**Product**
A battery-powered, wheeled sit-to-stand robot. It raises a seated person who can bear on their feet. A caregiver then wheels them to a chair or toilet.

**Who needs it**
- Municipal care homes, which buy by tender. One caregiver often does transfers that strain two backs.
- The homes' own technicians must be able to change batteries, drives and covers on site with hand tools.
- Mid-priced: bids are scored on price and quality together.

**Rider and lift**
- Up to 100 kg, 140 to 180 cm tall
- Knees may push forward with 750 N; the feet may bear the rider's whole weight
- Seat to raised position within 20 s
- With 100 kg raised, steady on a 10-degree slope
- If it comes down on a lap, it must not crush

**Size and mass**
- Rolls straight through a 700 mm clear doorway
- At most 1,050 mm long in use
- Step up for the feet: at most 90 mm
- The rear 300 mm of the base goes between chair legs 450 mm apart
- At most 45 kg

**Power and safety**
- 24 V on board
- 40 lifts between charges; recharged within 10 hours
- A stop button, and a way to lower the rider with no power at all
- ISO 10535 for hoists

**Environment**
- Indoors, level floors, wet bathrooms (IPX4)
- Wiped daily with disinfectant

**Making**
- 400 a year
- The maker builds hospital beds and care furniture. It can pay for mould tools for pieces up to about 350 mm long, but not for large panels.
- A small team assembles with hand tools.

The designer's answer:

Positions run rearward from the lower pivot, and heights from the floor.

**1. Lift the chest, but design for the whole rider**
The rider stands on the plate, leans on a chest cushion between two underarm bolsters and braces the knees. The feet should carry much of the weight, but I size the drives for all 981 N at the cushion. The knee support takes 750 N and the footplate 981 N.

**2. Two pivots, because standing starts by leaning forward**
The chest must travel from 434 mm behind the pivot and 722 high to 134 mm and 1,040 high.
- One low pivot can't do it. The chest lies 645 mm from that pivot and already 477 above it, so it could rise only 168 mm.
- A fixed column with a moving arm draws the chest only about 45 mm forward in the first 170 mm of rise. That hangs the rider by the armpits.
- A leaning column with an arm on top draws it 160 mm forward in the same rise, so this wins. The column pivots at 245 mm and rocks through 22 degrees. The arm pivots 480 mm further up and swings 55 degrees.

**3. Keeping the load inside the castors**
With the front castors turned the worst way, they touch the floor 66 mm ahead of the pivot. The raised rider is 200 mm behind that line: atan(200/1,040) = 10.9 degrees, before counting the machine's low weight. With the column upright and the arm fully raised, only 60 mm is left, about 3 degrees. A comparator that needs no software bars that corner.

**4. A low plate that enters between chair legs**
A 100 mm castor stands 124 mm high, so it can't go under the plate. Two of them stand outside at the front, 550 mm apart. Four 50 mm castors carry the plate: 62 castor + 12.5 boss + 3 deck + 2.5 cover = 80 mm. At pick-up the rider puts about 981 × 538/614 = 860 N on the rear pair, or 44 kg on each castor rated for 75. With the rider on one bolster, nearly all of it can fall on one castor: 88 kg, so the rear pair needs a higher rating.

**5. Bought screws instead of geared pivots**
A 3,000 rpm motor at the pivot would need about 5,000:1 and a reducer for over 400 N m. A care-bed actuator pushes 6 kN and brings its own position sensor and limit switches.

| Axis | Rider's torque at pick-up | Lever there | Push needed | Least torque over the range |
|---|---|---|---|---|
| Column | 981 × 0.434 = 426 N m | 128 mm | 3.3 kN | 625 N m |
| Arm | 981 × 0.349 = 342 N m | 111 mm | 3.1 kN | 554 N m |

The links' own weight adds to this; I estimate under 4 kN in all. The lower screw locks itself. The upper one only pushes, so the arm gives way if it lands on a lap. Its quick release lets the rider down at a braked speed when a red knob is pulled.

**6. Dry pivots, spread wide**
Fixed shafts of 25 and 20 mm run in PTFE-lined flanged bushes, which need no grease near riders. The arm's bushes are 76 mm apart. A rider on one bolster twists the arm with about 981 × 0.15 = 147 N m, or 1.9 kN on each bush. With half the push that makes 3.5 kN on 20 × 16.5 mm, about 11 MPa.

**7. A neck that comes apart**
A single 15.88 mm S355 plate carries the chest plate. It slides between the arm's cheeks and hangs on two hollow 14 mm dowels, with M10 bolts inside that only clamp. The front dowel sits in a 15 mm slot, so carriers interchange. With the rider on one bolster I estimate 186 MPa at the neck, and 279 at a one-sided 150% proof load, against a yield of 355. Sideways bending goes with the square of the thickness, so a 9.53 mm plate would see up to 516 and yield even without the proof load.

**8. Knee uprights of solid bar**
All 750 N on one upright acts up to 333 mm above its socket, at the pad's top edge: 250 N m on a 25.4 mm bar gives 155 MPa, and 233 at a one-sided 150% proof load, against 345, the yield of S355 over 16 mm thick. A 19.05 mm bar would see 368 and yield. A 25.4 mm tube with a 2 mm wall would see 469 at 150%, so the bar stays solid. Each socket narrows to 25.4 mm beside the leg; with its 16 mm bore it sees 276 MPa there at 150%. Each upright enters its socket alone. The knee plate's 9 mm holes then take up what the welded base is out.

**9. Covers sized to the tools we can pay for**
- The column shells are 610 mm tall and the footplate cover is 435 mm long, so they are vacuum-formed ABS. The hood, shrouds and visor are formed too, which spares five more moulds. Formed sides need about 3 degrees of draft and routed edges.
- Twelve flush M3 screws with sealing rings hold the footplate cover, because a bonded one couldn't be changed on site. Its front skirt ends 74 mm up. Lifted 4 mm, the skirt clears the deck's top at 77.5 and the cover stays under the lower actuator's foot at 86, so it slides out to the rear.
- The battery case, control box, plug cover, hub covers and remote are small enough to injection-mould, mostly with 2.2 mm walls and 1.5 degrees of draft.
- Moulded foam goes under polyurethane-coated stretch knit, which bears disinfectant.

**10. Power and leads**
Two 12 V, 2.9 Ah lead-acid blocks form a pack that latches into the column's front and is changed by hand. The control box hangs below it. Leads enter from behind through a foam seal, each rising from a drip loop. The lower actuator's lead crosses the column's pivot in a slack loop; only the remote's hanging cord passes the arm's pivot. The stop button drops the main relay without software.

**Making**
- Frames: S355 and mild steel, laser-cut, folded and welded, then painted. Shaft and pin holes are reamed after welding, because heat pulls them out of line.
- Shafts: C45, turned, ground and chromed. Actuator pins: 42CrMo4.
- Bought: actuators, castors, bushes, battery blocks, buttons and connectors.

**Assembly and service**
1. Weld and paint the frames; screw on the footplate cover and fit the castors.
2. Fit the control board, its box and the upper actuator to the column, then hang the arm.
3. Dowel in the chest carrier and bolt on the handle.
4. Lower the column into the base and push the main shaft through.
5. Pin in the lower actuator, plug in the leads and close the plug cover.
6. Fit shells, visor, hood, shrouds and hub covers, then the battery.
7. Fit the knee support, cushion and remote.
8. Run the full travel, then proof-load at 150%, shared by both bolsters.

The column, arm, hub and footplate covers come off with the mechanism standing. Each column shell has two screws and each shroud one.

**Check against the brief**
- 100 kg rider: met for drive torque; missed for the rear castors' rating with the rider on one bolster; structure to be proof-loaded. Fit for 140 to 180 cm: to be tested.
- Knee push: met by calculation, 184 MPa at the socket's neck against 335, the yield of S355 bar over 40 mm thick, with all of it on one upright at the pad's top edge. Footplate load: to be tested.
- Lift time: met, 16.7 s even at the 6 mm/s of full push (30 mm of stroke with both axes running, then 70 mm on the upper one).
- 10-degree slope, raised: not shown yet. The 10.9 degrees pass by under a tenth, and assume the rider's whole weight at the cushion; its true centre has to be worked out for short and tall riders, then tested.
- No crushing: to be tested. I estimate about 50 N at the chest plate's edge.
- Doorway: met, 614 mm with the castors trailing. Swung sideways they reach further, so it must enter straight.
- Length: met, about 920 mm at pick-up.
- Step: met, 80 mm.
- Chair legs: met, about 393 mm over the skirt.
- Mass: to be weighed. The specified mass is 41 kg, which is my estimate; the longer plate below adds to it.
- 24 V: met.
- 40 lifts: to be tested. 132 mm of stroke takes 22 s at 6 mm/s and 6 A, or 0.037 Ah, so 40 lifts take about 1.5 of 2.9 Ah. Lowering comes on top, and a small lead-acid block gives less than its rated charge at 6 A; if that falls short, the pack needs bigger blocks.
- Recharge: 2.9 Ah at 0.4 A takes 7.3 h plus losses; to be tested.
- Stop button: provided. Powerless lowering: missed from the raised position, where the release leaves the chest about 60 mm above pick-up height, because the column stays where it is. The lower actuator must take a hand crank that winds the column down too; its reach past the covers has to be worked out. To be tested with ISO 10535, IPX4 and daily disinfectant.
- Service with hand tools: met for battery, drives and covers.
- Price: not costed.

**Weak spots, all still open**
- A rider who hangs far out on the bolsters at pick-up, without standing, leaves only about 4 degrees before it tips backward (estimate). It suits only riders who bear on their feet. Steadiness at pick-up is missed: the rear castors must stand further back; how far has to be worked out to ISO 10535, and the plate grows with them.
- The push handle rides on the arm and drops to about 735 mm with the rider raised, which is low for a tall caregiver. It must be raised; the homes have yet to say what height suits them.

**Next**
1. Work out the hand crank's reach and the rear castors' place, and draw both; the model that follows has neither yet. Both hold up its release.
2. Load the neck and uprights to 150% on one side, and repeat the tipping sums at pick-up and with the rider raised.

design.py (build123d, millimetres) builds the pieces and their assembly, and ends with product, the parts list, where each made piece names the folder of its shop programs. Its other words: bodies: what moves as one, the first standing still; joins: how the copies of a body hold; joints: a tree, each at 0 in the pose drawn; stops: copies that meet at the end of a range; loops: pins that close a linkage; followers: pushed along until they touch; rolls: how it runs on the floor; springs: their two ends; cables: drawn only; order: each copy with the way it comes from, and how far; show: about six seconds of the product at work; along: threaded on before the wire is fixed; carries: the load of its use; yearly: how many are made in a year; spec: the ratings, loads, sizes and flows of such a product; drives: what moves each axis; tools: tool points with their payload. Part 1 of 4:

FILE: design.py
import functools
import math

from build123d import *


# Sit-to-stand transfer robot. x runs from the caregiver to the rider, whose left is -y.
# Column and arm pieces are drawn in side view about their own pivot: X to the rear, Y up, Z to the left.

# Stock
PLATE_HEAVY, PLATE, SHEET, SHEET_THIN = 6.35, 3.04, 1.52, 1.21
FORMED_WALL, MOULDED_WALL, CLOTH = 2.5, 2.2, 1.2
MOULD_DRAFT = 1.5

# Threads: pitch and tap drill
THREADS = {4: (0.7, 3.3), 5: (0.8, 4.2), 6: (1, 5), 8: (1.25, 6.8), 10: (1.5, 8.5), 12: (1.75, 10.2)}
M4_CLEAR, M5_CLEAR, M6_CLEAR, M8_CLEAR, M10_CLEAR = 4.5, 5.5, 6.6, 8.4, 10.5

# Axes
A1_HEIGHT = 245
A2 = (-98, 470)  # from A1
A1_RANGE, A2_RANGE = (0, 22), (-52, 3)  # positive toward the rider
RAISED = (10, A2_RANGE[0])  # the end of the stored path, with the rider over the middle of the base

# Linear actuators: 24 V, 6 kN. Each has the length and stroke of its axis, so that its limit switches end the range
ACTUATOR_PUSH, ACTUATOR_SPEED = 6000, 8  # mm/s with a rider
LOWER = dict(shut=264.5, stroke=45, motor=110, guide=214, rod=185)
UPPER = dict(shut=325, stroke=105, motor=90, guide=285, rod=245)  # like the lower one, 220 longer than its stroke
EYE_BORE, ROD_D = 10, 30
HOUSING_D, HOUSING_SPAN, GUIDE_D = 56, (23, 126), 40
MOTOR_D, MOTOR_AT, MOTOR_OFFSET = 62, 74, 14
RELEASE_BOSS = (12, -55, 132)  # houses the lever of the upper one's quick release, and takes its cable: diameter, offset, top
LOWER_FOOT = (178, 100)  # on the base
LOWER_HEAD, UPPER_FOOT = (53, 138), (0, 109)  # on the column
UPPER_HEAD = (110, -30)  # on the arm
FORK_GAP, FORK_PLAY = 31, 0.2  # play a side, where the neck and the handle slide onto the arm
PIN_D, PIN_HEAD, PIN_GROOVE = 9.95, (15.875, 2.5), (8, 1.05)  # groove for DIN 6799 8

# Base
TRACK = 128  # base tubes and knee uprights, from the middle
BASE_TUBE = (28.575, 3)
BASE_TUBE_TOP, BASE_TUBE_SLOPE, BASE_TUBE_HEIGHT, BASE_TUBE_END, BASE_TUBE_BEND = (20, 224), 63, 53, 440, 50
LEG_Y = TRACK + BASE_TUBE[0] / 2
LEG_TOP, LEG_BEND, LEG_TIP = 130, 11, 24
LEG_FRONT, LEG_REAR = -93, 43
LEG_CROWN = [(48, -45, 30), (14, 38, 26), (LEG_FRONT, -15, 100)]
FRONT_CASTOR, EAR_CASTOR, REAR_CASTOR = (-104, 275), (188, 226), (510, 108)
FOOT_TOP, FOOT_SKIRT, FOOT_SIDE, FOOT_FRONT, FOOT_EDGE = 80, 40, 45, 74, 8  # the front is short enough to slide out over the deck
FOOT_HALF = [(131, 170, 300), (140, 264, 38), (226, 264, 38), (232, 198, 16), (530, 168, 60), (566, 104, 45)]
FOOT_HOLLOW = (486, 0, 95)
FOOT_STEPS = (244, 405)  # where the skirt deepens
GUSSET_TAIL, GUSSET_SLOT = 236, 9
DECK, DECK_INSET = PLATE, 9
DECK_HOLE, DECK_HOLE_XS, DECK_HOLE_PITCH = 36, (184, 240, 283, 329, 369), 46
DECK_SCREWS = [(x, side * y) for x, y in ((166, 69), (166, 205), (262, 160), (350, 160), (470, 40), (505, 140)) for side in (-1, 1)]
DECK_SCREW = (3, 5.5, 0.4, 6)  # thread, head, the head's rim, length
DECK_TOP = FOOT_TOP - FORMED_WALL
RIB_XS, RIB_HALF, RIB_BOTTOM = (150, 215, 305, 390), 160, 30
OUTRIGGER = (176, 228, 62)  # of the two front ribs, over the ear castors: from, to, underside
BOSS_D = 22.225
STAY_BOTTOM, STAY_RISE = 42, 26  # from the base tube's end it rises clear of the castor's swing
# Castors: wheel, tread, trail, gap between the twin wheels, width, height, stem
BIG = dict(wheel=100, tread=7, trail=38, gap=30, width=64, height=LEG_TOP - PLATE_HEAVY, stem=(12, 23))
SMALL = dict(wheel=50, tread=4, trail=18, gap=18, width=46, height=62, stem=(8, 10))
PEDAL_DROOP = 25
BOSS_HEIGHT = DECK_TOP - DECK - SMALL["height"]

# Knee support
SOCKET_HEIGHT, SOCKET_END, SOCKET_D, SOCKET_BORE, SOCKET_COLLAR = 195, 94, 31.75, 25.55, (44.45, 12)
SOCKET_NECK = (25.4, 15)  # it is narrower beside the leg: diameter, and how far from the base tube's axis
SOCKET_STOP, SOCKET_SLIT, SLIT_SAW = 16, (1.5, 18), 32  # bore behind the shoulder; width of the slit and travel of its saw
PINCH_AT, PINCH_SEAT, PINCH_HEAD = 17.5, 5.5, 9  # the screw across the slit: from the axis, from the slit, counterbore
SOCKET_X = BASE_TUBE_TOP[0] + (BASE_TUBE_TOP[1] - SOCKET_HEIGHT) / math.tan(math.radians(BASE_TUBE_SLOPE))
UPRIGHT, UPRIGHT_START, UPRIGHT_X, UPRIGHT_TOP, UPRIGHT_BEND = (25.4, 0), 60, 179.175, 504, 43  # solid bar
KNEE_BOTTOM, KNEE_HEIGHT, KNEE_EDGE, KNEE_SEAM = 416, 112, 10, 5
# Half of the pad's plan, from the middle of its front: at the bottom, then at the top. The cover is tucked into a crease at each end
KNEE_ROWS = [(226, 0, 230, 0), (219, 38, 223, 40), (186, 74, 190, 77), (157, 112, 160, 114), (151, 160, 153, 160), (151, 208, 153, 207), (156, 238, 157, 235), (164, 256, 163, 251), (174, 264, 172, 258), (182, 262, 181, 258), (187, 256, 187, 255), (193, 262, 193, 256), (208, 265, 201, 253), (227, 255, 207, 243), (240, 228, 209, 223), (244, 196, 209, 195), (250, 148, 212, 148), (268, 110, 232, 108), (312, 88, 274, 84), (330, 48, 286, 47), (331, 0, 287, 0)]
KNEE_PLATE, KNEE_PLATE_HALF, KNEE_PLATE_SPAN, KNEE_PLATE_NOSE, KNEE_PLATE_STEP, KNEE_PLATE_ANGLE, KNEE_PLATE_BEND = 3.42, 215, (422, 510), 36, 74, 42, 4
# Each upright finds its own socket first; the plate's wide holes then take up what the welded base is out
KNEE_SCREW_ZS, KNEE_HOLE, KNEE_WASHER = (436, 486), 9, (6.4, 17, 3)

# Pivots. Each shaft passes through bosses that are welded to its frame and reamed in line
MAIN_SHAFT, MAIN_HUB, MAIN_HUB_HALF = 25, (34.925, 25.9), 104
MAIN_BUSH = (25, 28, 35, 21.5)  # ISO 3547: bore, outside, flange, length
ARM_SHAFT, ARM_HUB, ARM_BUSH = 20, (28.575, 22.575), (20, 23, 30, 16.5)
BUSH_FLANGE, END_FLOAT, RUNNING_FIT = 1.5, 0.5, 0.06  # the chrome takes 0.02 of the fit
BUSH_RADIUS, BUSH_CHAMFER = 1.5, 1.7  # under the flange, and on its seat
SHAFT_PROUD, SHAFT_LEAD, SHAFT_SEAT = 0.2, 1.5, (6.5, 1)  # the end washers stay off the frame; a flat seat takes each set screw
MAIN_WASHER = (13, 32, 3)
ARM_BOSS = (31.75, 15.8)
MAIN_SHOULDER = MAIN_HUB_HALF + BUSH_FLANGE + END_FLOAT
SPACER_D = 34
HUB_COVER_Y, TAPE = 112, 0.1

# Column
SHELL_HALF, SHELL_TAPER, SEAM = 106, 0.07, 0.3  # half width at A1, and what it loses a millimetre of height
# Side outlines, anticlockwise: x, y, and how far the edge rolls in
COLUMN_ROWS = [(-58, -86, 30), (-4, -88, 26), (28, -48, 18), (31, 15, 18), (29, 85, 20), (35, 160, 26), (16, 220, 18), (2, 282, 16), (-9, 345, 16), (-36, 396, 16), (-58, 436, 16), (-62, 492, 18), (-101, 522, 20), (-141, 501, 27), (-155, 458, 32), (-172, 410, 32), (-189, 348, 36), (-198, 275, 38), (-196, 195, 38), (-181, 110, 38), (-152, 35, 36), (-110, -36, 34)]  # its crown curves round A2 under the hood's edge, and keeps fingers out
NECK_ROWS = [(-60, 196, 25), (4, 188, 25), (37, 228, 24), (51, 285, 28), (70, 340, 34), (92, 396, 34), (103, 444, 33), (102, 474, 27), (92, 493, 21), (72, 495, 14), (58, 485, 13), (36, 482, 16), (10, 482, 18), (-55, 480, 18), (-105, 445, 22), (-122, 360, 25), (-110, 262, 25)]  # its top curves round A2
NECK_HALF = 64
SHELL_SCREWS = [(-50, 149), (-123, 412)]
# The stop button and the release knob stand on a bracket of the right cheek, and look out through the shell
BRACKET_SPAN, BRACKET_AT, BRACKET_WIDTH, BRACKET_TOP, BRACKET_BEND = (-115, -27), 310, 34, 79.5, 2
STOP_BUTTON, RELEASE_KNOB = (-92, BRACKET_AT), (-50, BRACKET_AT)
STOP_COLLAR, KNOB_COLLAR, COLLAR_PLAY = 30, 24, 2
BACK_OPENING, BACK_OPENING_TOP, ARM_SLOT = 52, 244, 38
ARM_SLOT_FRONT, ARM_SLOT_RIM = -124, 6  # the rim lies on a ray from A2, and the visor rests on it
VISOR_NOTCH, VISOR_NOTCH_TURN = [(-21, -21, 9), (50, -21, 9), (50, 29, 9), (-21, 29, 9)], 10  # about A2, under the hood
HUB_NOTCH = (-20, 26, 12)  # behind the hub cover; it lets a shell tilt out and slide off forward
CHEEK_Y = 47
ARM_HUB_HALF = CHEEK_Y - BUSH_FLANGE - END_FLOAT
TIE, TIE_AT = (19.05, 2), (0, 76)
LUG_NOTCH, PIN_ACCESS = (30, 126, 10), 19  # clear of the upper actuator's housing; the way in for its pin
POST_D, POST_THREAD = 12.7, 16
CLIP_AT, CLIP_HOLE, CLIP_REACH = (2, 38), 6.5, 14.5  # grips the lower actuator's lead

# Battery recess: X down the tray from the top of the pack, Y to the left, Z to the front
TRAY_AT, TRAY_LEAN, TRAY_HALF, TRAY_SPAN, TRAY_BEND = (-137, 435), 8, 53.5, (-27, 442), 2
TRAY_RIM = [(-27, 10), (20, 28), (85, 55), (160, 74), (240, 82), (325, 79), (400, 62), (442, 48)]
POWER_BUTTON, BUTTON_D = -13, 16
PACK_WIDTH, PACK_DEPTH, PACK_SPAN, PACK_SLOPE = 98, 96, (42, 300), 24
GRIP_SLAB, GRIP_DEPTH, GRIP_POST, POST_WIDTH = 22, 77, 26, 84
# The latch: its lever is squeezed toward the grip, and its hook lets go of the tray
LATCH_AT, LATCH_SWING = (25.5, 17), 10  # the pivot
LATCH_PIN, PIN_SEAT, PIN_BORE = 5.1, 5.03, 5.3  # pressed into reamed holes in the case, free in the lever
LEVER, LEVER_BACK, LEVER_LIP = (47, 54, 3), 6, (4, 1.8)  # length from the pivot, width, thickness; from the pivot to its underside
LATCH_HOOK, LATCH_BARB, LATCH_PLAY, LATCH_EAR = (25, 16), 2.8, 0.3, (10, 4)
LATCH_SPRING, SPRING_ARM, SPRING_FREE = (6, 0.7, 10), 10, 13.5  # outside, wire, fitted length
PACK_TOE, LEDGE, LEDGE_X = (30, 3), (88, 12), PACK_SPAN[1]  # the pack stands on the ledge, and its toe hooks under it
LID_SPAN, LID_LIFT, LID_FLANGE, LID_SCREW_XS, LID_SCREW_Z = (60, 284), 6.5, 16, (85, 260), 16.5
CELL, CELL_XS, CELL_PAD = (99, 79, 56), (128.5, 244.5), (70, 60, 20)  # 12 V 2.9 Ah, both with their terminals up
CELL_Z = (LID_LIFT + SHEET_THIN + PACK_DEPTH - MOULDED_WALL - CELL[2]) / 2
CELL_TAB, TAB_BLADE, RECEPTACLE = (4.5, 28, 18), (0.8, 4.8, 8), (4, 7.2, 18)  # the tabs' corners: above the block, across, and in front of its middle
SHELF_X, SHELF_EDGE = CELL_XS[0] + CELL[0] / 2 + 0.1, 40  # carries the upper block, and parts it from the lower one's terminals
PACK_PLUG, PACK_PLUG_TOP, PLUG_PIN, PLUG_FLOAT = (59, 0), 16, 10, 1.5
FUSE, FUSE_AT = (22, 36, 13), (sum(CELL_XS) / 2, 0)
BOX_SPAN, BOX_DEPTH, BOX_SLOPE, BOX_FLANGE = (304.5, 426), 75, 26, 14
BOX_SCREWS = [(433, -38), (433, 38)]
BOX_TOE, BOX_TOE_Y = (4.2, 12), 28  # two toes hook under the ledge
GASKET, BOX_LIFT = (5, 2), 1.4  # width and thickness, and what the box squeezes it to
BOX_PORTS = [(-22, 48, BUTTON_D + 0.5), (22, 48, 8.2), (-22, 21, 5)]  # across, height and size of the holes for the remote, the charger and the buzzer
SOUND_VENT = (10, 0.3)  # lets sound and air through the buzzer's hole, and no water
BOARD, BOARD_X, BOARD_LIFT, BOARD_HOLES = (104, 84, 1.6), 365, 8, (94, 74)
# Sockets on the control board. All but the last two face the column's inside, through windows in the tray
PLUGS = dict(battery=(-44, 0), lower=(-43, -21), upper=(-43, 21), stop=(0, -31), power=(0, 31), remote=(12, -23), charger=(12, 26))
PLUG_WINDOWS = [((-41, 0), (24, 63)), (PLUGS["stop"], (16, 11)), (PLUGS["power"], (16, 11))]
# A cover on a gasket shuts the windows in from behind. The leads rise into it through a foam seal, each from a drip loop
COVER_SPAN, COVER_WIDTH, COVER_DEPTH, COVER_CORNER, COVER_EDGE = (305, 386), 86, 38, 5, 4
COVER_STUDS, COVER_EAR = [(295, 36), (396, -36)], 12
LEAD_NOTCH, LEAD_SEAL, LEAD_DEPTH, LEAD_GRIP = (69, 31), (74, 34, 8), 26, 0.4
ACTUATOR_LEAD, BUTTON_LEAD, CORE, CORE_Y = 6, 3.5, 2.6, 2.5

# Arm
HOOD_ROWS = [(-70, -112, 36), (0, -152, 40), (170, -152, 50), (246, -110, 66), (244, -25, 70), (237, 52, 70), (214, 88, 56), (172, 108, 42), (116, 114, 38), (58, 103, 38), (8, 79, 34), (-36, 47, 26), (-65, 3, 24), (-74, -52, 28)]
HEAD_HALF, HOOD_DRAFT = 77, 3
HOOD_FRONT = -30
HANDLE_AT, HANDLE_NOTCH, SHROUD_SCREW = (124, 40), 14, (153, 35)
SHROUD_NOTCH, RIM_GAP = 11.4, 0.3  # the handle and the hood's rim keep a shroud from turning on its screw
SHROUD_SEAT = HEAD_HALF + 0.15  # the flat of a formed shroud comes out a little thick
HOOD_RIM = [(HOOD_FRONT, -26, 12), (22, -26, 20), (54, 14, 30), (250, 78)]
SHROUD_ROWS = [(92, -112, 34), (150, -128, 44), (190, -104, 52), (207, -62, 50), (222, -5, 50), (237, 56, 62), (226, 118, 60), (170, 140, 44), (122, 100, 30), (108, 30, 26), (84, -20, 24), (66, -72, 26)]
SHROUD_WING, SHROUD_WING_HALF = [(10, -60, 12), (70, -112, 12), (140, -96, 12), (160, -20, 12), (150, 70, 12), (80, 84, 12), (12, 24, 12)], 73
SHROUD_HEM = [(30, -14), (66, -52, 150), (136, -84, 200), (250, -86)]
HOOD_SLIT = (179, 19)
HOOD_LUG = (141, 165, 24, 66)
HOOD_RIB, HOOD_RIB_Z = (72, 191, 70), 11.2  # from, to, lower edge
ARM_BOLTS = [(93, 75), (170, 77)]
NECK_SPACER_D, DOWEL, DOWEL_FIT, DOWEL_SLOT = 22.225, 14, 0.04, 1  # hollow dowels round the bolts take the shear; the front one's slot takes up their pitch
ARM_OUTER = FORK_GAP / 2 + PLATE
# The visor is a drum about A2 between the neck and the shrouds, and overlaps both over the whole range.
# It lies on the neck by its own weight, and two horns of the arm take it along for the last part of the lift
VISOR_R, VISOR_HALF, VISOR_WALL, VISOR_EDGE, VISOR_DRAFT, VISOR_LIFT, GLUE_LINE = 209.5, 68.2, 2, 34, 4.5, 22, 0.1
VISOR_VIEW = [(-18.5, 18.5, 18), (-18.5, -22, 18), (32, -12, 10), (67, -49, 150), (137, -81, 200), (214, -83), (214, 41), (164, 10, 20), (60, 18.5, 100)]
VISOR_LIP, VISOR_EYE, VISOR_BUSH = (175, 34, 4), 24.5, (24.2, 2.6, 30, 1.5)  # lip: from A2, half width, thickness; bush: sleeve and flange
HORN, HORN_PIN, HORN_ELBOW = 181, 12.7, (160, -11, 7)  # a pin between the horns lifts the lip; the elbow is given along and across the ray that the pin touches
HANDLE_TUBE, HANDLE_BEND = (22.225, 1.6), 36
HANDLE_REAR_HALF, HANDLE_FRONT, HANDLE_FRONT_HALF = 142, (-92, 96), 160

# Chest support: X down along the plate, Z toward the rider
CHEST_AT, CHEST_TILT = (223, 126), 40  # from A2
NECK_PLATE = 15.88
NECK_SPAN = (-14, 42)
CHEST_SPAN, CHEST_HALF, WING_SPAN, WING_HALF, WING_ANGLE, WING_BEND = (-30, 150), 96, (-42, 78), 152, 7, 8
GRIP_X, GRIP_HALF, GRIP_TIP, GRIP_BEND, GRIP_SCREW_YS = 58, 128, (8, 147, -72), 34, (-90, -58, -26, 26, 58, 90)
GRIP_GAP, GRIP_SLEEVE = 4, (11.112, 28.8)
BOLSTER_Y, BOLSTER_SCREW_XS = 126, (-20, 26)
BOLSTER_FRONT, BOLSTER_ELBOW, BOLSTER_RISE, BOLSTER_LENGTH, BOLSTER_BEND = -62, 76, 68, 282, 56
BOLSTER_R, BOLSTER_NOSE_R, BOLSTER_EDGE, BOLSTER_CROWN, BOLSTER_SEAT, BOLSTER_SEAM = 46, 36, 14, 2, 3, 9
ZIP_PULL, ZIP_AT, ZIP_ANGLE = (26, 7), 88, 27  # on the outer side: from the nose, and under the bolster's middle
CORE_TUBE, CORE_MARGIN, WEB, RAIL = (25.4, 2), 28, PLATE_HEAVY, (-44, 52, 32, 9.53)
CUSHION_SPAN, CUSHION_HALF, CUSHION_EDGE, CUSHION_SEAM = (-36, 166), 86, 13, 5
CUSHION_WING, CUSHION_VALLEY, CUSHION_SIDE, CUSHION_FALL = (68, 160), (18, 58), 80, 0.2  # heights at the top end, and their fall a millimetre
STRAP_Y, STRAP, STRAP_UP = 26, (30, 1.5), 36

# Remote: X down, Z to its face
REMOTE, REMOTE_FACE, REMOTE_BACK, REMOTE_WALL, REMOTE_TAPER = (156, 52), 11, 9, 2, (14, 9)
REMOTE_Y, REMOTE_HANG = 100, 16
HOOK, HOOK_X, HOOK_WRAP, HOOK_HOLE = (26, 3), 22, 180, 6
MOVE_KEY, MOVE_KEY_AT, SET_KEY, SET_KEY_AT, KEY_SKIRT = (28, 18), (23, 11.5), 14, (53, 11.5), 1.2
KEY_HOLLOW = 5.3  # over a switch 5 high
LAMP, LAMP_X = (7, 16), 118
REMOTE_BOARD, REMOTE_BOARD_X, REMOTE_BOARD_Z, REMOTE_SCREW_XS = (138, 43, 1.6), 75, 1.4, (42, 104)
REMOTE_PLUG_X = 136
CORD_SEAT, CORD_PLUG = 8, 36


def sin(degrees):
    return math.sin(math.radians(degrees))


def cos(degrees):
    return math.cos(math.radians(degrees))


def tan(degrees):
    return math.tan(math.radians(degrees))


def polar(r, angle):
    return (r * cos(angle), r * sin(angle))


def face_up(edges):
    face = Face(Wire(edges))
    return face if face.normal_at().Z > 0 else -face


def rounded(corners):
    """A face from corners (x, y) or (x, y, radius)."""
    points, turns, edges = [Vector(*c[:2]) for c in corners], [], []
    for k, (p, c) in enumerate(zip(points, corners)):
        r = c[2] if len(c) > 2 else 0
        a, b = (points[k - 1] - p).normalized(), (points[(k + 1) % len(points)] - p).normalized()
        half = a.get_angle(b) / 2
        turns.append((p + a * r / tan(half), p + (a + b).normalized() * (r / sin(half) - r), p + b * r / tan(half)) if r else (p, p, p))
    for before, turn in zip(turns[-1:] + turns, turns):
        edges += [Edge.make_line(before[2], turn[0])] + ([Edge.make_three_point_arc(*turn)] if turn[0] != turn[2] else [])
    return face_up(edges)


def belt(circles):
    """The face inside a belt laid anticlockwise round circles (x, y, radius)."""
    runs, edges = [], []
    for (x0, y0, r0), (x1, y1, r1) in zip(circles, circles[1:] + circles[:1]):
        a, b = Vector(x0, y0), Vector(x1, y1)
        out = (b - a).normalized().rotate(Axis.Z, -math.degrees(math.acos((r0 - r1) / (b - a).length)))
        runs.append((a + out * r0, b + out * r1))
    for (a, b), (c, _) in zip(runs, runs[1:] + runs[:1]):
        edges += [Edge.make_line(a, b), Edge.make_tangent_arc(b, b - a, c)]
    return face_up(edges)


def both_sides(half):
    """Corners at +y, followed by their images at -y."""
    return half + [(c[0], -c[1], *c[2:]) for c in reversed(half)]


def inset(face, by):
    return face_up(face.outer_wire().offset_2d(-by).edges())


def k_factor(radius, thickness):
    return 0.38 if radius <= thickness else 0.43 if radius <= 3 * thickness else 0.5


def allowance(angle, radius, thickness):
    return math.radians(abs(angle)) * (radius + k_factor(radius, thickness) * thickness)


def folded(flat, thickness, folds):
    """Sheet metal from its flat pattern. Folds (y, angle, inside radius) run along X; the panel at y = 0 stays, and a positive angle folds up."""
    def strip(y0, y1):
        return (flat & rounded([(-999, y0), (999, y0), (999, y1), (-999, y1)])).faces()

    solids, middle = [], []
    for side in (-1, 1):
        mine = sorted((f for f in folds if f[0] * side > 0), key=lambda f: abs(f[0]))
        zones = [(y - side * allowance(a, r, thickness) / 2, y + side * allowance(a, r, thickness) / 2) for y, a, r in mine] + [(side * 999, 0)]
        middle.append(zones[0][0])
        place = Location()
        for (_, angle, radius), (start, end), (beyond, _) in zip(mine, zones, zones[1:]):
            z = thickness + radius if angle > 0 else -radius
            for zone in strip(start, end):
                box = zone.bounding_box()
                cut = Face(Wire.make_polygon([(box.min.X, start, 0), (box.max.X, start, 0), (box.max.X, start, thickness), (box.min.X, start, thickness)]))
                solids.append(place * Solid.revolve(cut, abs(angle), Axis((0, start, z), (math.copysign(1, angle * side), 0, 0))))
            place = place * Pos(0, start, z) * Rot(angle * side, 0, 0) * Pos(0, -end, -z)
            solids += [place * Solid.extrude(f, (0, 0, thickness)) for f in strip(end, beyond)]
    return Solid.extrude(strip(*middle)[0], (0, 0, thickness)).fuse(*solids)


def bent_tube(points, size, radius):
    """Tube (diameter, wall), or bar if it has no wall, along a centre line through corner points."""
    with BuildPart() as part:
        with BuildLine() as path:
            FilletPolyline(*points, radius=radius)
        with BuildSketch(Plane(points[0], z_dir=Vector(points[1]) - Vector(points[0]))):
            Circle(size[0] / 2)
            if size[1]:
                Circle(size[0] / 2 - size[1], mode=Mode.SUBTRACT)
        sweep(path=path.wire())
    return part.part


def turned(profile):
    """A body of revolution about Z from corners (radius, z) or (radius, z, fillet)."""
    with BuildPart() as part:
        with BuildSketch(Plane.XZ):
            add(rounded(profile))
        revolve(axis=Axis.Z)
    return part.part


def edge_roll(power, steps, aspect):
    """Evenly spaced (height, roll) along a quarter superellipse, both from 0 to 1."""
    fine = [(sin(k / 4) ** (2 / power), 1 - cos(k / 4) ** (2 / power)) for k in range(360)] + [(1, 1)]
    run = [0]
    for a, b in zip(fine, fine[1:]):
        run.append(run[-1] + math.hypot(aspect * (b[0] - a[0]), b[1] - a[1]))
    levels = []
    for s in (run[-1] * k / steps for k in range(steps)):
        i = max(j for j, length in enumerate(run) if length <= s)
        levels.append([a + (b - a) * (s - run[i]) / (run[i + 1] - run[i]) for a, b in zip(fine[i], fine[i + 1])])
    return levels + [(1, 1)]


def pillow(rows, height, power, wall=0.0, taper=0.0, lean=4.5, shoulder=None, twin=False, steps=10):
    """A flat-topped body with a rolled edge on the outline rows (x, y, reach of the roll), less wall all over; it runs on below z = 0.
    The top sinks by taper for each millimetre of y. The sides lean in by lean, or to the outline shoulder. A twin has the same top on both sides."""
    foot = [Vector(*r[:2]) for r in rows]
    head = [Vector(*p) for p in shoulder] if shoulder else foot
    levels = edge_roll(power, steps, 2)
    levels = [(-f, g) for f, g in levels[:0:-1]] + levels if twin else [(-levels[1][0], 0)] + levels
    sections = []
    for (f, g), below, above in zip(levels, levels[:1] + levels, levels[1:] + levels[-1:]):
        tilts = [f * math.pi / 2 if g == 1 else math.atan2(r[2] * (above[1] - below[1]), height * (above[0] - below[0])) for r in rows]
        ring = [a + (b - a) * f for a, b in zip(foot, head)]
        inward = [(ring[(k + 1) % len(ring)] - ring[k - 1]).normalized().rotate(Axis.Z, 90) for k in range(len(ring))]
        ring = [p + n * (r[2] * g + lean * f + wall * math.cos(tilt)) for p, n, r, tilt in zip(ring, inward, rows, tilts)]
        ring = [Vector(p.X, p.Y, f * (height - taper * p.Y) - wall * math.sin(tilt)) for p, tilt in zip(ring, tilts)]
        sections.append(Wire([Edge.make_spline(ring, periodic=True, parameters=list(range(len(ring) + 1)))]))
    return Solid.make_loft(sections)


def tub(span, width, height, corner, edge, wall=0.0, slopes=(0, 0), nose=False):
    """A drafted box on z = 0, less wall all over. Its ends lean in further by slopes. The corner radius is on its upright edges, or with nose on the two top edges along X."""
    draft, top = tan(MOULD_DRAFT), height - wall
    ends = [(wall * math.hypot(1, s / height), top * max(draft, s / height)) for s in slopes]
    x0, x1, half = span[0] + ends[0][0], span[1] - ends[1][0], width / 2 - wall
    with BuildPart() as part:
        for z, a, b, h in ((0, x0, x1, half), (top, x0 + ends[0][1], x1 - ends[1][1], half - top * draft)):
            with BuildSketch(Plane.XY.offset(z)):
                Polygon((a, -h), (b, -h), (b, h), (a, h), align=None)
        loft(ruled=True)
        if nose:
            fillet(part.edges().group_by(Axis.Z)[-1].sort_by(Axis.Y)[::3], corner - wall)
            ends = part.faces().sort_by(Axis.X)
            fillet([e for f in (ends[0], ends[-1]) for e in f.edges() if e.center().Z > 0.1], edge - wall)
        else:
            fillet([e for e in part.edges() if 0.1 < e.center().Z < top - 0.1], corner - wall)
            fillet(part.faces().sort_by(Axis.Z)[-1].edges(), edge - wall)
    return part.part


def opposite(shape):
    """The right-hand piece of a left-hand one."""
    with BuildPart() as part:
        add(shape)
        mirror(about=Plane.XY, mode=Mode.REPLACE)
    return part.part


def rod(d, z0, z1, at=(0, 0), way=(0, 0, 1)):
    """A cylinder from z0 to z1 along way."""
    return Solid.make_cylinder(d / 2, z1 - z0, Plane(Vector(*at) + Vector(way).normalized() * z0, z_dir=way))


# ---------------------------------------------------------------- Base

LEG_BEND_START = LEG_TOP + LEG_BEND - A1_HEIGHT
LEG_FOLDS = [(LEG_BEND_START - allowance(90, LEG_BEND, PLATE_HEAVY) / 2, 90, LEG_BEND)]
BASE_TUBE_PATH = [BASE_TUBE_TOP, (BASE_TUBE_TOP[0] + (BASE_TUBE_TOP[1] - BASE_TUBE_HEIGHT) / tan(BASE_TUBE_SLOPE), BASE_TUBE_HEIGHT), (BASE_TUBE_END, BASE_TUBE_HEIGHT)]
UPRIGHT_PATH = [(UPRIGHT_START, SOCKET_HEIGHT), (UPRIGHT_X, SOCKET_HEIGHT), (UPRIGHT_X, UPRIGHT_TOP)]
SOCKET_LENGTH = SOCKET_END - SOCKET_X
SOCKET_FLOOR, PINCH = UPRIGHT_START - SOCKET_X, (PINCH_AT, 0, SOCKET_LENGTH - SOCKET_COLLAR[1] / 2)
SLIT_AT = (SOCKET_BORE / 2 - 1.5 + SLIT_SAW / 2, SOCKET_LENGTH - SOCKET_SLIT[1])  # where the saw's centre stops
SOCKET_START, COPE = 2, Vector(sin(BASE_TUBE_SLOPE), 0, -cos(BASE_TUBE_SLOPE))


def leg_flat():
    def out(y):
        return 2 * LEG_FOLDS[0][0] - LEG_BEND_START - (y - LEG_Y - PLATE_HEAVY - LEG_BEND)

    x, y = FRONT_CASTOR
    with BuildSketch() as flat:
        add(rounded([(LEG_REAR, out(162)), (LEG_REAR, LEG_BEND_START + 4), *LEG_CROWN, (LEG_FRONT, out(220))]))
        add(belt([(x, out(y), LEG_TIP), (LEG_REAR - 8, out(162), 8), (LEG_FRONT + 28, out(166), 8)]))
        fillet(flat.vertices().sort_by_distance((LEG_FRONT, out(204), 0))[0], 40)
        Circle(MAIN_SHAFT / 2, mode=Mode.SUBTRACT)
        with Locations((x, out(y))):
            Circle(12.5 / 2, mode=Mode.SUBTRACT)
    return flat.face()


@functools.cache
def make_left_leg():
    with BuildPart() as part:
        add(folded(leg_flat(), PLATE_HEAVY, LEG_FOLDS))
    return part.part


def make_right_leg():
    return opposite(make_left_leg())


def make_base_tube():
    return bent_tube(BASE_TUBE_PATH, BASE_TUBE, BASE_TUBE_BEND)


def rib(end):
    """A cross member under the deck, from the corners of one end's underside."""
    half = end + [(end[-1][0], DECK_TOP - DECK)]
    with BuildPart() as part:
        with BuildSketch():
            add(rounded(half + [(-c[0], *c[1:]) for c in reversed(half)]))
            with Locations((-TRACK, BASE_TUBE_HEIGHT), (TRACK, BASE_TUBE_HEIGHT)):
                Circle(BASE_TUBE[0] / 2 + 0.15, mode=Mode.SUBTRACT)
        extrude(amount=PLATE)
    return part.part


def make_deck_rib():
    return rib([(RIB_HALF, RIB_BOTTOM, 20)])


def make_ear_rib():
    start, end, z = OUTRIGGER
    return rib([(RIB_HALF - 8, RIB_BOTTOM, 20), (start, z, 10), (end, z, 5)])


def foot_outline():
    return rounded(FOOT_HALF + [FOOT_HOLLOW] + both_sides(FOOT_HALF)[len(FOOT_HALF):])


def make_deck():
    with BuildPart() as part:
        with BuildSketch():
            add(inset(foot_outline(), DECK_INSET))
            with Locations(((RIB_XS[0] + PLATE + RIB_XS[1]) / 2, 0)):
                Rectangle(RIB_XS[1] - RIB_XS[0] - PLATE + 0.4, PLATE_HEAVY + 0.4, mode=Mode.SUBTRACT)
            with Locations(*[(x, k * DECK_HOLE_PITCH) for x in DECK_HOLE_XS for k in range(-2, 3) if k or x > GUSSET_TAIL + DECK_HOLE]):
                Circle(DECK_HOLE / 2, mode=Mode.SUBTRACT)
            with Locations(*DECK_SCREWS):  # tapped
                Circle(DECK_SCREW[0] / 2, mode=Mode.SUBTRACT)
        extrude(amount=DECK)
    return part.part


def make_gusset():
    x, z = LOWER_FOOT
    front, rear = RIB_XS[0] + PLATE, RIB_XS[1]
    with BuildPart() as part:
        with BuildSketch():
            add(rounded([(front, RIB_BOTTOM + 2), (rear, RIB_BOTTOM + 2), (rear, DECK_TOP), (GUSSET_TAIL, DECK_TOP), (GUSSET_TAIL, FOOT_TOP + 2), (x + 6, z + 18, 16), (front, z + 8, 10)]))
            with Locations(LOWER_FOOT):
                Circle(EYE_BORE / 2, mode=Mode.SUBTRACT)
        extrude(amount=PLATE_HEAVY)
    return part.part


def make_castor_boss():
    r = BOSS_D / 2
    return turned([(4, 0), (r - 0.5, 0), (r, 0.5), (r, BOSS_HEIGHT), (4, BOSS_HEIGHT)])


def make_castor_stay():  # carries a rear castor's boss from the side of the base tube
    front, rear, top = RIB_XS[-1] + PLATE, REAR_CASTOR[0] - BOSS_D / 2, DECK_TOP - DECK
    knee = BASE_TUBE_END - 4
    with BuildPart() as part:
        with BuildSketch():
            add(rounded([(front, STAY_BOTTOM), (knee, STAY_BOTTOM, 10), (knee + STAY_RISE, SMALL["height"] - 2, 10), (rear, SMALL["height"] + 1), (rear, top), (front, top)]))
        extrude(amount=PLATE_HEAVY)
    return part.part


@functools.cache
def foot_body(wall=0.0, below=0.0):
    """The footplate's form, standing on the lowest edge of its skirt."""
    with BuildPart() as part:
        with BuildSketch(Plane.XY.offset(FOOT_TOP - wall)):
            add(inset(foot_outline(), wall) if wall else foot_outline())
        extrude(amount=-(FOOT_TOP - wall - FOOT_SKIRT + below), taper=-3)
        fillet(part.faces().sort_by(Axis.Z)[-1].edges(), FOOT_EDGE - wall)
    return part.part


def foot_trims():
    """What the router takes from the formed cover: (plan, height it is cut up to)."""
    half = GUSSET_SLOT / 2
    return [(rounded([(90, -300), (x, -300), (x, 300), (90, 300)]), z) for x, z in zip(FOOT_STEPS, (FOOT_FRONT, FOOT_SIDE))] + [(rounded([(90, -half), (GUSSET_TAIL + 6, -half, half - 0.1), (GUSSET_TAIL + 6, half, half - 0.1), (90, half)]), FOOT_TOP + 0.5)]


def make_footplate_cover():
    r, rim, clear = DECK_SCREW[1] / 2, DECK_SCREW[2], DECK_SCREW[0] / 2 + 0.2
    seat = turned([(0, -5), (clear, -5), (clear, clear - r - rim), (r, -rim), (r, 1), (0, 1)])
    with BuildPart() as part:
        add(foot_body())
        add(foot_body(FORMED_WALL, 1), mode=Mode.SUBTRACT)
        for plan, height in foot_trims():
            extrude(plan, height, mode=Mode.SUBTRACT)
        add([Pos(*at, FOOT_TOP) * seat for at in DECK_SCREWS], mode=Mode.SUBTRACT)
    return part.part


@functools.cache
def hub_cover_body(wall=0.0):
    """Its rim lies against the leg, its floor toward the column."""
    with BuildPart() as part:
        with BuildSketch():
            add(inset(rounded([(LEG_REAR, LEG_BEND_START), *LEG_CROWN, (LEG_FRONT, LEG_BEND_START)]), 0.5 + wall))
        extrude(amount=-(LEG_Y - TAPE - HUB_COVER_Y - wall), taper=MOULD_DRAFT)
        fillet(part.faces().sort_by(Axis.Z)[0].edges(), 4 - wall)
    return part.part


@functools.cache
def make_left_hub_cover():
    floor, r = -(LEG_Y - TAPE - HUB_COVER_Y), SPACER_D / 2 + 0.5
    with BuildPart() as part:
        add(hub_cover_body())
        add(hub_cover_body(MOULDED_WALL), mode=Mode.SUBTRACT)
        with BuildSketch(Plane.XY.offset(floor - 1)):  # open toward the base tube, and slotted so that it lifts off the spacer
            add(rounded([(70, 9), (r, -18, 4), (r, r, r - 1), (-r, r, r - 1), (-r, -35, 6), (-120, -76), (-120, -150), (70, -150)]))
        extrude(amount=40, taper=-MOULD_DRAFT, mode=Mode.SUBTRACT)
    return part.part


def make_right_hub_cover():
    return opposite(make_left_hub_cover())


# ---------------------------------------------------------------- Knee support

KNEE_PLATE_X = UPRIGHT_X - UPRIGHT[0] / 2
KNEE_SETBACK = (KNEE_PLATE_BEND + KNEE_PLATE / 2) * tan(KNEE_PLATE_ANGLE / 2)
KNEE_ZONE = allowance(KNEE_PLATE_ANGLE, KNEE_PLATE_BEND, KNEE_PLATE)
KNEE_CORNER = KNEE_PLATE_NOSE + KNEE_PLATE_STEP / tan(KNEE_PLATE_ANGLE)
KNEE_LINES = [KNEE_PLATE_NOSE - KNEE_SETBACK + KNEE_ZONE / 2, KNEE_PLATE_NOSE + KNEE_PLATE_STEP / sin(KNEE_PLATE_ANGLE) - 3 * KNEE_SETBACK + 1.5 * KNEE_ZONE]
KNEE_FOLDS = [(side * y, way * KNEE_PLATE_ANGLE, KNEE_PLATE_BEND) for y, way in zip(KNEE_LINES, (1, -1)) for side in (-1, 1)]
KNEE_HOLES = [(z, side * TRACK) for side in (-1, 1) for z in KNEE_SCREW_ZS]


def make_knee_socket():
    """Along Z from the base tube's axis; X is up. A screw draws the slit collar shut on the upright, which stops on a shoulder."""
    r, neck, collar = SOCKET_D / 2, SOCKET_NECK[0] / 2, SOCKET_LENGTH - SOCKET_COLLAR[1]
    big, bore, stop = SOCKET_COLLAR[0] / 2, SOCKET_BORE / 2, SOCKET_STOP / 2
    with BuildPart() as part:
        add(turned([(stop, SOCKET_START), (neck, SOCKET_START), (neck, SOCKET_NECK[1]), (r, SOCKET_NECK[1] + 2), (r, collar - 2), (big, collar), (big, SOCKET_LENGTH - 0.5), (big - 0.5, SOCKET_LENGTH), (bore + 1, SOCKET_LENGTH), (bore, SOCKET_LENGTH - 1), (bore, SOCKET_FLOOR), (stop, SOCKET_FLOOR)]))
        add(rod(BASE_TUBE[0], -50, 50, way=COPE), mode=Mode.SUBTRACT)
        add([rod(d, y0, y1, PINCH, (0, 1, 0)) for d, y0, y1 in ((5, -20, 0), (M5_CLEAR, 0, 20), (PINCH_HEAD, PINCH_SEAT, 20))], mode=Mode.SUBTRACT)
        with BuildSketch(Plane.XZ):
            add(belt([(*SLIT_AT, SLIT_SAW / 2), (SLIT_AT[0], SOCKET_LENGTH + 5, SLIT_SAW / 2)]))
        extrude(amount=SOCKET_SLIT[0] / 2, both=True, mode=Mode.SUBTRACT)
    return part.part


def make_knee_upright():
    with BuildPart() as part:
        add(bent_tube(UPRIGHT_PATH, UPRIGHT, UPRIGHT_BEND))
        add([rod(6, -UPRIGHT[0], UPRIGHT[0], (UPRIGHT_X, z), (1, 0, 0)) for z in KNEE_SCREW_ZS], mode=Mode.SUBTRACT)
    return part.part


def knee_plate_flat():
    half = KNEE_LINES[1] + KNEE_ZONE / 2 - KNEE_SETBACK + KNEE_PLATE_HALF - KNEE_CORNER
    return rounded(both_sides([(KNEE_PLATE_SPAN[0], half, 15), (KNEE_PLATE_SPAN[1], half, 15)]))


def make_knee_plate():
    with BuildPart() as part:
        add(folded(knee_plate_flat(), KNEE_PLATE, KNEE_FOLDS))
        add([rod(KNEE_HOLE, KNEE_PLATE_STEP - 1, KNEE_PLATE_STEP + KNEE_PLATE + 1, at) for at in KNEE_HOLES], mode=Mode.SUBTRACT)
    return part.part


@functools.cache
def knee_body(wall=0.0):
    rows = KNEE_ROWS[::-1] + [(a, -b, c, -d) for a, b, c, d in KNEE_ROWS[1:-1]]
    return pillow([(r[0], r[1], KNEE_EDGE) for r in rows], KNEE_HEIGHT, 7, wall, lean=0, shoulder=[r[2:] for r in rows])


KNEE_SEAM_PLANE = Plane.XY.offset(KNEE_HEIGHT - KNEE_SEAM)


@functools.cache
def knee_skin():
    with BuildPart() as part:
        add(knee_body())
        add(knee_body(CLOTH), mode=Mode.SUBTRACT)
        split(bisect_by=Plane.XY)
    return part.part


def panel(skin, *seams):
    """What lies of a cover on the upper side of each seam's plane."""
    with BuildPart() as part:
        add(skin)
        for seam in seams:
            split(bisect_by=seam)
    return part.part


def make_knee_cover():
    """The band round the pad, sewn to the top and zipped to the underside."""
    return panel(knee_skin(), -KNEE_SEAM_PLANE)


def make_knee_top():
    return panel(knee_skin(), KNEE_SEAM_PLANE)


def upright_slots(play):
    r = UPRIGHT[0] / 2 + play
    return [rounded([(100, y - r), (UPRIGHT_X + r, y - r, r - 0.1), (UPRIGHT_X + r, y + r, r - 0.1), (100, y + r)]) for y in (-TRACK, TRACK)]


def knee_foam_front():
    """The plan of all that lies ahead of the foam."""
    half = [(100, 300), (KNEE_PLATE_X, 300), (KNEE_PLATE_X, KNEE_CORNER + KNEE_PLATE / 2 * tan(KNEE_PLATE_ANGLE / 2), KNEE_PLATE_BEND), (KNEE_PLATE_X + KNEE_PLATE_STEP, KNEE_PLATE_NOSE + KNEE_PLATE / 2 * tan(KNEE_PLATE_ANGLE / 2), KNEE_PLATE_BEND + KNEE_PLATE)]
    return rounded(both_sides(half)).fuse(*upright_slots(0.5)).face()


def make_knee_foam():
    with BuildPart() as part:
        add(knee_body(CLOTH + 0.2))
        split(bisect_by=Plane.XY)
        extrude(knee_foam_front(), KNEE_HEIGHT + 5, (0, 0, 1), both=True, mode=Mode.SUBTRACT)
    return part.part


def make_knee_underside():
    with BuildPart() as part:
        with BuildSketch():
            add(knee_body().intersect(Plane.XY).faces())
            add(upright_slots(0.5), mode=Mode.SUBTRACT)
        extrude(amount=CLOTH)
    return part.part


# ---------------------------------------------------------------- Column

SHELL_NORMAL = Vector(0, SHELL_TAPER, 1).normalized()
SHELL_ANGLE = math.degrees(math.atan(SHELL_TAPER))
CHEEK_OUTER, NOTCH_FLOOR = CHEEK_Y + PLATE, NECK_HALF + 0.5
TRAY_LINE = TRAY_HALF - SHEET - TRAY_BEND + allowance(90, TRAY_BEND, SHEET) / 2
TRAY_FOLDS = [(side * TRAY_LINE, 90, TRAY_BEND) for side in (-1, 1)]
BRACKET_MIDDLE, BRACKET_HALF = sum(BRACKET_SPAN) / 2, (BRACKET_SPAN[1] - BRACKET_SPAN[0]) / 2
BRACKET_LINE = BRACKET_HALF - SHEET - BRACKET_BEND + allowance(90, BRACKET_BEND, SHEET) / 2
BRACKET_FOLDS = [(side * BRACKET_LINE, 90, BRACKET_BEND) for side in (-1, 1)]
BUTTON_HOLES = [(STOP_BUTTON, STOP_COLLAR + 2 * COLLAR_PLAY), (RELEASE_KNOB, KNOB_COLLAR + 2 * COLLAR_PLAY)]
LEVER_X = LATCH_AT[0] + LEVER_BACK
BOARD_SCREWS = [(BOARD_X + i * BOARD_HOLES[0] / 2, j * BOARD_HOLES[1] / 2) for i in (-1, 1) for j in (-1, 1)]


def on_tray(down, front=0):
    """A place on the tray, in the column's side view."""
    return (TRAY_AT[0] + down * sin(TRAY_LEAN) - front * cos(TRAY_LEAN), TRAY_AT[1] - down * cos(TRAY_LEAN) - front * sin(TRAY_LEAN))


def on_shell(at):
    """A place on the flat of the left shell."""
    return Vector(*at, SHELL_HALF - SHELL_TAPER * at[1])


@functools.cache
def column_body(wall=0.0):
    return pillow(COLUMN_ROWS, SHELL_HALF, 4, wall, SHELL_TAPER, lean=5.5).fuse(pillow(NECK_ROWS, NECK_HALF, 3, wall, lean=3.5))


def shell_trims():
    """What the router takes from the formed shell: (side view, distance from the middle that it is cut to)."""
    top, bottom = TRAY_SPAN[0] - 1, TRAY_SPAN[1] + 8
    rim = [(A2[0] + x, A2[1] + x * tan(ARM_SLOT_RIM)) for x in (180, 228)]
    return [
        (rounded([on_tray(top, -14), on_tray(top, 130), on_tray(bottom, 130), on_tray(bottom, -14)]), TRAY_HALF + 0.7),
        (rounded([(-36, -130), (90, -130), (90, BACK_OPENING_TOP), (-36, BACK_OPENING_TOP)]), BACK_OPENING),
        (rounded([(ARM_SLOT_FRONT, 455), (54, 455), *rim, (rim[1][0], 550), (ARM_SLOT_FRONT, 550)]), ARM_SLOT),
    ]


def hub_notch():
    x, y, _ = HUB_NOTCH
    return rounded([HUB_NOTCH, (x, -108), (48, -108), (48, y)])


def visor_notch():
    return Pos(*A2) * Rot(0, 0, VISOR_NOTCH_TURN) * rounded(VISOR_NOTCH)


@functools.cache
def make_left_shell():
    with BuildPart() as part:
        add(column_body())
        add(column_body(FORMED_WALL), mode=Mode.SUBTRACT)
        split(bisect_by=Plane.XY.offset(SEAM))
        add([Solid.extrude(view, (0, 0, depth)) for view, depth in shell_trims() + [(hub_notch(), SHELL_HALF + 10)]], mode=Mode.SUBTRACT)
        extrude(Pos(0, 0, NOTCH_FLOOR) * visor_notch(), SHELL_HALF, (0, 0, 1), mode=Mode.SUBTRACT)
        add([rod(M5_CLEAR, -8, 2, on_shell(at), SHELL_NORMAL) for at in SHELL_SCREWS], mode=Mode.SUBTRACT)
    return part.part


def make_right_shell():
    with BuildPart() as part:
        add(make_left_shell())
        add([rod(d, -8, 2, on_shell(at), SHELL_NORMAL) for at, d in BUTTON_HOLES], mode=Mode.SUBTRACT)
        mirror(about=Plane.XY, mode=Mode.REPLACE)
    return part.part


def make_column_cheek():
    with BuildPart() as part:
        with BuildSketch():
            add(rounded([on_tray(-8), on_tray(432), (-14, -36, 26), (28, -22, 22), (16, 150, 100), (0, 270, 100), (-58, 410, 100), (A2[0] + 26, A2[1] + 26, 20), (A2[0] - 24, A2[1] + 24, 20)]))
            add(rounded([(-88, 190, 12), (-22, 190, 12), (-26, 270, 12), (-70, 384, 12), (-110, 360, 12)]), mode=Mode.SUBTRACT)
            add(rounded([(-64, 34, 10), (-26, 34, 10), (-36, 122, 10), (-76, 122, 10)]), mode=Mode.SUBTRACT)
            for at, d in (((0, 0), MAIN_HUB[0] + 0.3), (TIE_AT, TIE[0] + 0.3), (A2, ARM_SHAFT), (UPPER_FOOT, PIN_ACCESS)):
                with Locations(at):
                    Circle(d / 2, mode=Mode.SUBTRACT)
        extrude(amount=PLATE)
    return part.part


def make_column_lug():
    x, y, _ = LUG_NOTCH
    with BuildPart() as part:
        with BuildSketch():
            add(belt([(0, 0, 26), (*LOWER_HEAD, 15), (*UPPER_FOOT, 17), (*TIE_AT, 21)]))
            add(rounded([(-30, y), LUG_NOTCH, (x, 170), (-30, 170)]), mode=Mode.SUBTRACT)
            for at, d in (((0, 0), MAIN_HUB[0] + 0.3), (TIE_AT, TIE[0] + 0.3), (CLIP_AT, CLIP_HOLE), (LOWER_HEAD, EYE_BORE), (UPPER_FOOT, EYE_BORE)):
                with Locations(at):
                    Circle(d / 2, mode=Mode.SUBTRACT)
        extrude(amount=PLATE)
    return part.part


def make_column_tie():
    with BuildPart() as part:
        with BuildSketch():
            Circle(TIE[0] / 2)
            Circle(TIE[0] / 2 - TIE[1], mode=Mode.SUBTRACT)
        extrude(amount=CHEEK_OUTER + 4, both=True)
    return part.part


def bracket_flat():
    half = BRACKET_LINE + allowance(90, BRACKET_BEND, SHEET) / 2 - SHEET - BRACKET_BEND + BRACKET_TOP - CHEEK_OUTER
    with BuildSketch() as flat:
        Rectangle(BRACKET_WIDTH, 2 * half)
        with Locations(*[(0, x - BRACKET_MIDDLE) for x, _ in (STOP_BUTTON, RELEASE_KNOB)]):
            Circle(BUTTON_D / 2 + 0.2, mode=Mode.SUBTRACT)
    return flat.face()

def make_button_bracket():
    with BuildPart() as part:
        add(folded(bracket_flat(), SHEET, BRACKET_FOLDS))
    return part.part


def tray_flat():
    rim = [(x, TRAY_LINE + allowance(90, TRAY_BEND, SHEET) / 2 - SHEET - TRAY_BEND + height, 3 if x in TRAY_SPAN else 150) for x, height in TRAY_RIM]
    with BuildSketch() as flat:
        add(rounded(both_sides(rim)))
        for places, d in (([(POWER_BUTTON, 0), PACK_PLUG], BUTTON_D + 0.2), (BOX_SCREWS, 5.4), (BOARD_SCREWS, 4.2), (COVER_STUDS, 4)):
            with Locations(*places):
                Circle(d / 2, mode=Mode.SUBTRACT)
        for (x, y), size in PLUG_WINDOWS:
            with Locations((BOARD_X + x, y)):
                RectangleRounded(*size, 2, mode=Mode.SUBTRACT)
        with Locations((LEVER_X - LEVER[2] - LATCH_PLAY, 0)):  # the pack's latch hooks behind its upper edge
            RectangleRounded(9, LATCH_HOOK[1] + 4, 1, align=(Align.MIN, Align.CENTER), mode=Mode.SUBTRACT)
    return flat.face()


def make_battery_tray():
    with BuildPart() as part:
        add(folded(tray_flat(), SHEET, TRAY_FOLDS))
    return part.part


def make_pack_ledge():  # slotted for the toes of the pack and the control box
    half = LEDGE[0] / 2
    with BuildPart() as part:
        with BuildSketch():
            add(rounded([(half, 0), (half, LEDGE[1], 4), (-half, LEDGE[1], 4), (-half, 0)]))
            Rectangle(PACK_TOE[0] + 1.2, 2 * (MOULDED_WALL + 0.5), mode=Mode.SUBTRACT)
            with Locations((-BOX_TOE_Y, 0), (BOX_TOE_Y, 0)):
                Rectangle(BOX_TOE[1] + 1, 2 * (BOX_LIFT + MOULDED_WALL), mode=Mode.SUBTRACT)
        extrude(amount=PLATE)
    return part.part


def hub_end(size, half, bush):  # an H7 seat for a wrapped bush
    return [(bush[1] / 2, half - BUSH_CHAMFER), (bush[1] / 2 + BUSH_CHAMFER, half), (size[0] / 2, half)]


def make_main_hub():
    floor = MAIN_HUB_HALF - MAIN_BUSH[3]
    return turned(both_sides([(MAIN_HUB[1] / 2, floor), (MAIN_BUSH[1] / 2, floor), *hub_end(MAIN_HUB, MAIN_HUB_HALF, MAIN_BUSH)]))


def make_arm_hub():  # reamed through after welding
    return turned(both_sides(hub_end(ARM_HUB, ARM_HUB_HALF, ARM_BUSH)))


MAIN_THREAD, ARM_THREAD, CHIP_ROOM = (12, 26), (8, 18), 6
SPACER_LENGTH = LEG_Y - MAIN_SHOULDER
MAIN_END, MAIN_SET = LEG_Y + PLATE_HEAVY + SHAFT_PROUD, LEG_Y - SPACER_LENGTH / 2  # from the middle: a shaft's end, and its set screw
ARM_END, ARM_SET = CHEEK_OUTER + ARM_BOSS[1] + SHAFT_PROUD, CHEEK_OUTER + ARM_BOSS[1] / 2


def seat_floor(d):
    return (d - RUNNING_FIT) / 2 - SHAFT_SEAT[1]


def shaft(d, end, seats, thread, depth):
    """A plain shaft with a tapped hole in each end, and two seats toward +X."""
    r, core = (d - RUNNING_FIT) / 2, THREADS[thread][1] / 2
    hole = [(thread / 2, end), (thread / 2, end - depth), (core, end - depth), (core, end - depth - CHIP_ROOM), (0, end - depth - CHIP_ROOM - core * tan(20))]
    with BuildPart() as part:
        add(turned(both_sides([(r, end - SHAFT_LEAD), (r - SHAFT_LEAD, end)] + hole)))
        add([rod(SHAFT_SEAT[0], seat_floor(d), d, (0, 0, z), (1, 0, 0)) for z in (-seats, seats)], mode=Mode.SUBTRACT)
    return part.part


def make_main_shaft():
    return shaft(MAIN_SHAFT, MAIN_END, MAIN_SET, *MAIN_THREAD)


def make_arm_shaft():
    return shaft(ARM_SHAFT, ARM_END, ARM_SET, *ARM_THREAD)


def ring(bore, d, length, edge=0.5):
    r, big = bore / 2, d / 2
    return turned([(r, 0), (big, 0), (big, length - edge), (big - edge, length), (r + edge, length), (r, length - edge)])


def shaft_boss(bore, d, length):
    """It stands on the plate that it is welded to, with a set screw toward +X."""
    with BuildPart() as part:
        add(ring(bore, d, length, 1))
        add(rod(6, 0, d, (0, 0, length / 2), (1, 0, 0)), mode=Mode.SUBTRACT)
    return part.part


def make_main_spacer():
    return shaft_boss(MAIN_SHAFT, SPACER_D, SPACER_LENGTH)


def make_arm_boss():
    return shaft_boss(ARM_SHAFT, *ARM_BOSS)


def post_length(at):
    return (on_shell(at).Z - CHEEK_OUTER - FORMED_WALL) / cos(SHELL_ANGLE)


def post(length, mitre):
    """A tapped post for a cover screw, its top at z = 0 and its foot sawn to suit."""
    with BuildPart() as part:
        with BuildSketch():
            Circle(POST_D / 2)
        extrude(amount=-length - 2)
        split(bisect_by=Plane((0, 0, -length), z_dir=(sin(mitre), 0, cos(mitre))))
        add(turned([(0, 0), (2.5, 0), (2.5, -POST_THREAD), (2.1, -POST_THREAD), (2.1, -POST_THREAD - 2), (0, -POST_THREAD - 3.2)]), mode=Mode.SUBTRACT)
    return part.part


def make_lower_post():
    return post(post_length(SHELL_SCREWS[0]), SHELL_ANGLE)


def make_upper_post():
    return post(post_length(SHELL_SCREWS[1]), SHELL_ANGLE)


def pin_profile(grip):
    r, groove, head = PIN_D / 2, PIN_GROOVE[0] / 2, PIN_HEAD[0] / 2
    return [(0, -PIN_HEAD[1]), (head, -PIN_HEAD[1]), (head, 0), (r, 0), (r, grip), (groove, grip), (groove, grip + PIN_GROOVE[1]), (r, grip + PIN_GROOVE[1]), (r, grip + 3.2), (r - 0.8, grip + 4), (0, grip + 4)]


FORK_GRIP, FOOT_GRIP = 2 * ARM_OUTER + 0.4, ROD_D + 0.4


def make_fork_pin():
    return turned(pin_profile(FORK_GRIP))


def make_foot_pin():
    return turned(pin_profile(FOOT_GRIP))


# ---------------------------------------------------------------- Battery pack and control box

LID_HALF = PACK_WIDTH / 2 - MOULDED_WALL - LID_LIFT * tan(MOULD_DRAFT) - 0.1
LID_LINE = LID_HALF - SHEET_THIN - SHEET + allowance(90 + MOULD_DRAFT, SHEET, SHEET_THIN) / 2
LID_FOLDS = [(side * LID_LINE, 90 + MOULD_DRAFT, SHEET) for side in (-1, 1)]
LID_SCREWS = [Plane((x, side * (PACK_WIDTH / 2 - LID_SCREW_Z * tan(MOULD_DRAFT)), LID_SCREW_Z), z_dir=(0, side * cos(MOULD_DRAFT), sin(MOULD_DRAFT))) for x in LID_SCREW_XS for side in (-1, 1)]
BOX_FLOOR = Vector(BOX_DEPTH, 0, BOX_SLOPE).normalized()
BOX_HOLES = [(Plane((BOX_SPAN[1] - z * BOX_SLOPE / BOX_DEPTH, y, z), z_dir=BOX_FLOOR), d) for y, z, d in BOX_PORTS]
COVER_EARS = [(x, -y) for x, y in COVER_STUDS]
LEADS = {"plus": (CORE_Y, CORE), "minus": (-CORE_Y, CORE), **{name: (PLUGS[name][1], d) for names, d in ((("lower", "upper"), ACTUATOR_LEAD), (("stop", "power"), BUTTON_LEAD)) for name in names}}
PIN_HALF = POST_WIDTH / 2 - LATCH_AT[1] * tan(MOULD_DRAFT)


@functools.cache
def pack_body(wall=0.0):
    with BuildPart() as part:
        add(tub(PACK_SPAN, PACK_WIDTH, PACK_DEPTH, 12, 9, wall, (PACK_SLOPE, 0)))
        add(tub((0, GRIP_SLAB), PACK_WIDTH - 3, GRIP_DEPTH, 22, 5, wall, nose=True))
        add(tub((10, PACK_SPAN[0] + 30), POST_WIDTH, GRIP_POST, 7, 5, wall))
        if not wall:
            with BuildSketch():
                with Locations((PACK_SPAN[1], 0)):
                    RectangleRounded(2 * PACK_TOE[1], PACK_TOE[0], 1.5)
            extrude(amount=MOULDED_WALL)
    return part.part


@functools.cache
def battery_case_moulding():
    seat, wide = LEVER_X + LATCH_SPRING[2] - 0.1, LATCH_SPRING[0] / 2 + 0.3
    with BuildPart() as part:
        add(pack_body())
        add(pack_body(MOULDED_WALL), mode=Mode.SUBTRACT)
        with BuildSketch(Plane.XY.offset(PACK_DEPTH)):
            with Locations((SHELF_X, 0)):
                Rectangle(MOULDED_WALL, PACK_WIDTH, align=(Align.MIN, Align.CENTER))
        shelf = extrude(amount=SHELF_EDGE - PACK_DEPTH, taper=0.5, mode=Mode.PRIVATE)
        add(shelf & pack_body(MOULDED_WALL / 2))
        with BuildSketch(Plane.XY.offset(GRIP_POST - 1)):  # the seat of the latch's spring
            add(rounded(both_sides([(seat, wide), (seat - 3, wide), (seat - 3, wide + 1.8), (seat + 2, wide + 1.8)])))
        extrude(amount=3 - GRIP_POST, taper=0.5)
        with BuildSketch(Plane.XY.offset(GRIP_POST)):  # the lever's window, whose lower edge is its stop
            with Locations((LEVER_X, 0)):
                Rectangle(LEVER[2] + LEVER_LIP[1] + 0.4, LEVER[1] + 0.6, align=(Align.MAX, Align.CENTER))
        extrude(amount=-MOULDED_WALL, mode=Mode.SUBTRACT)
    return part.part
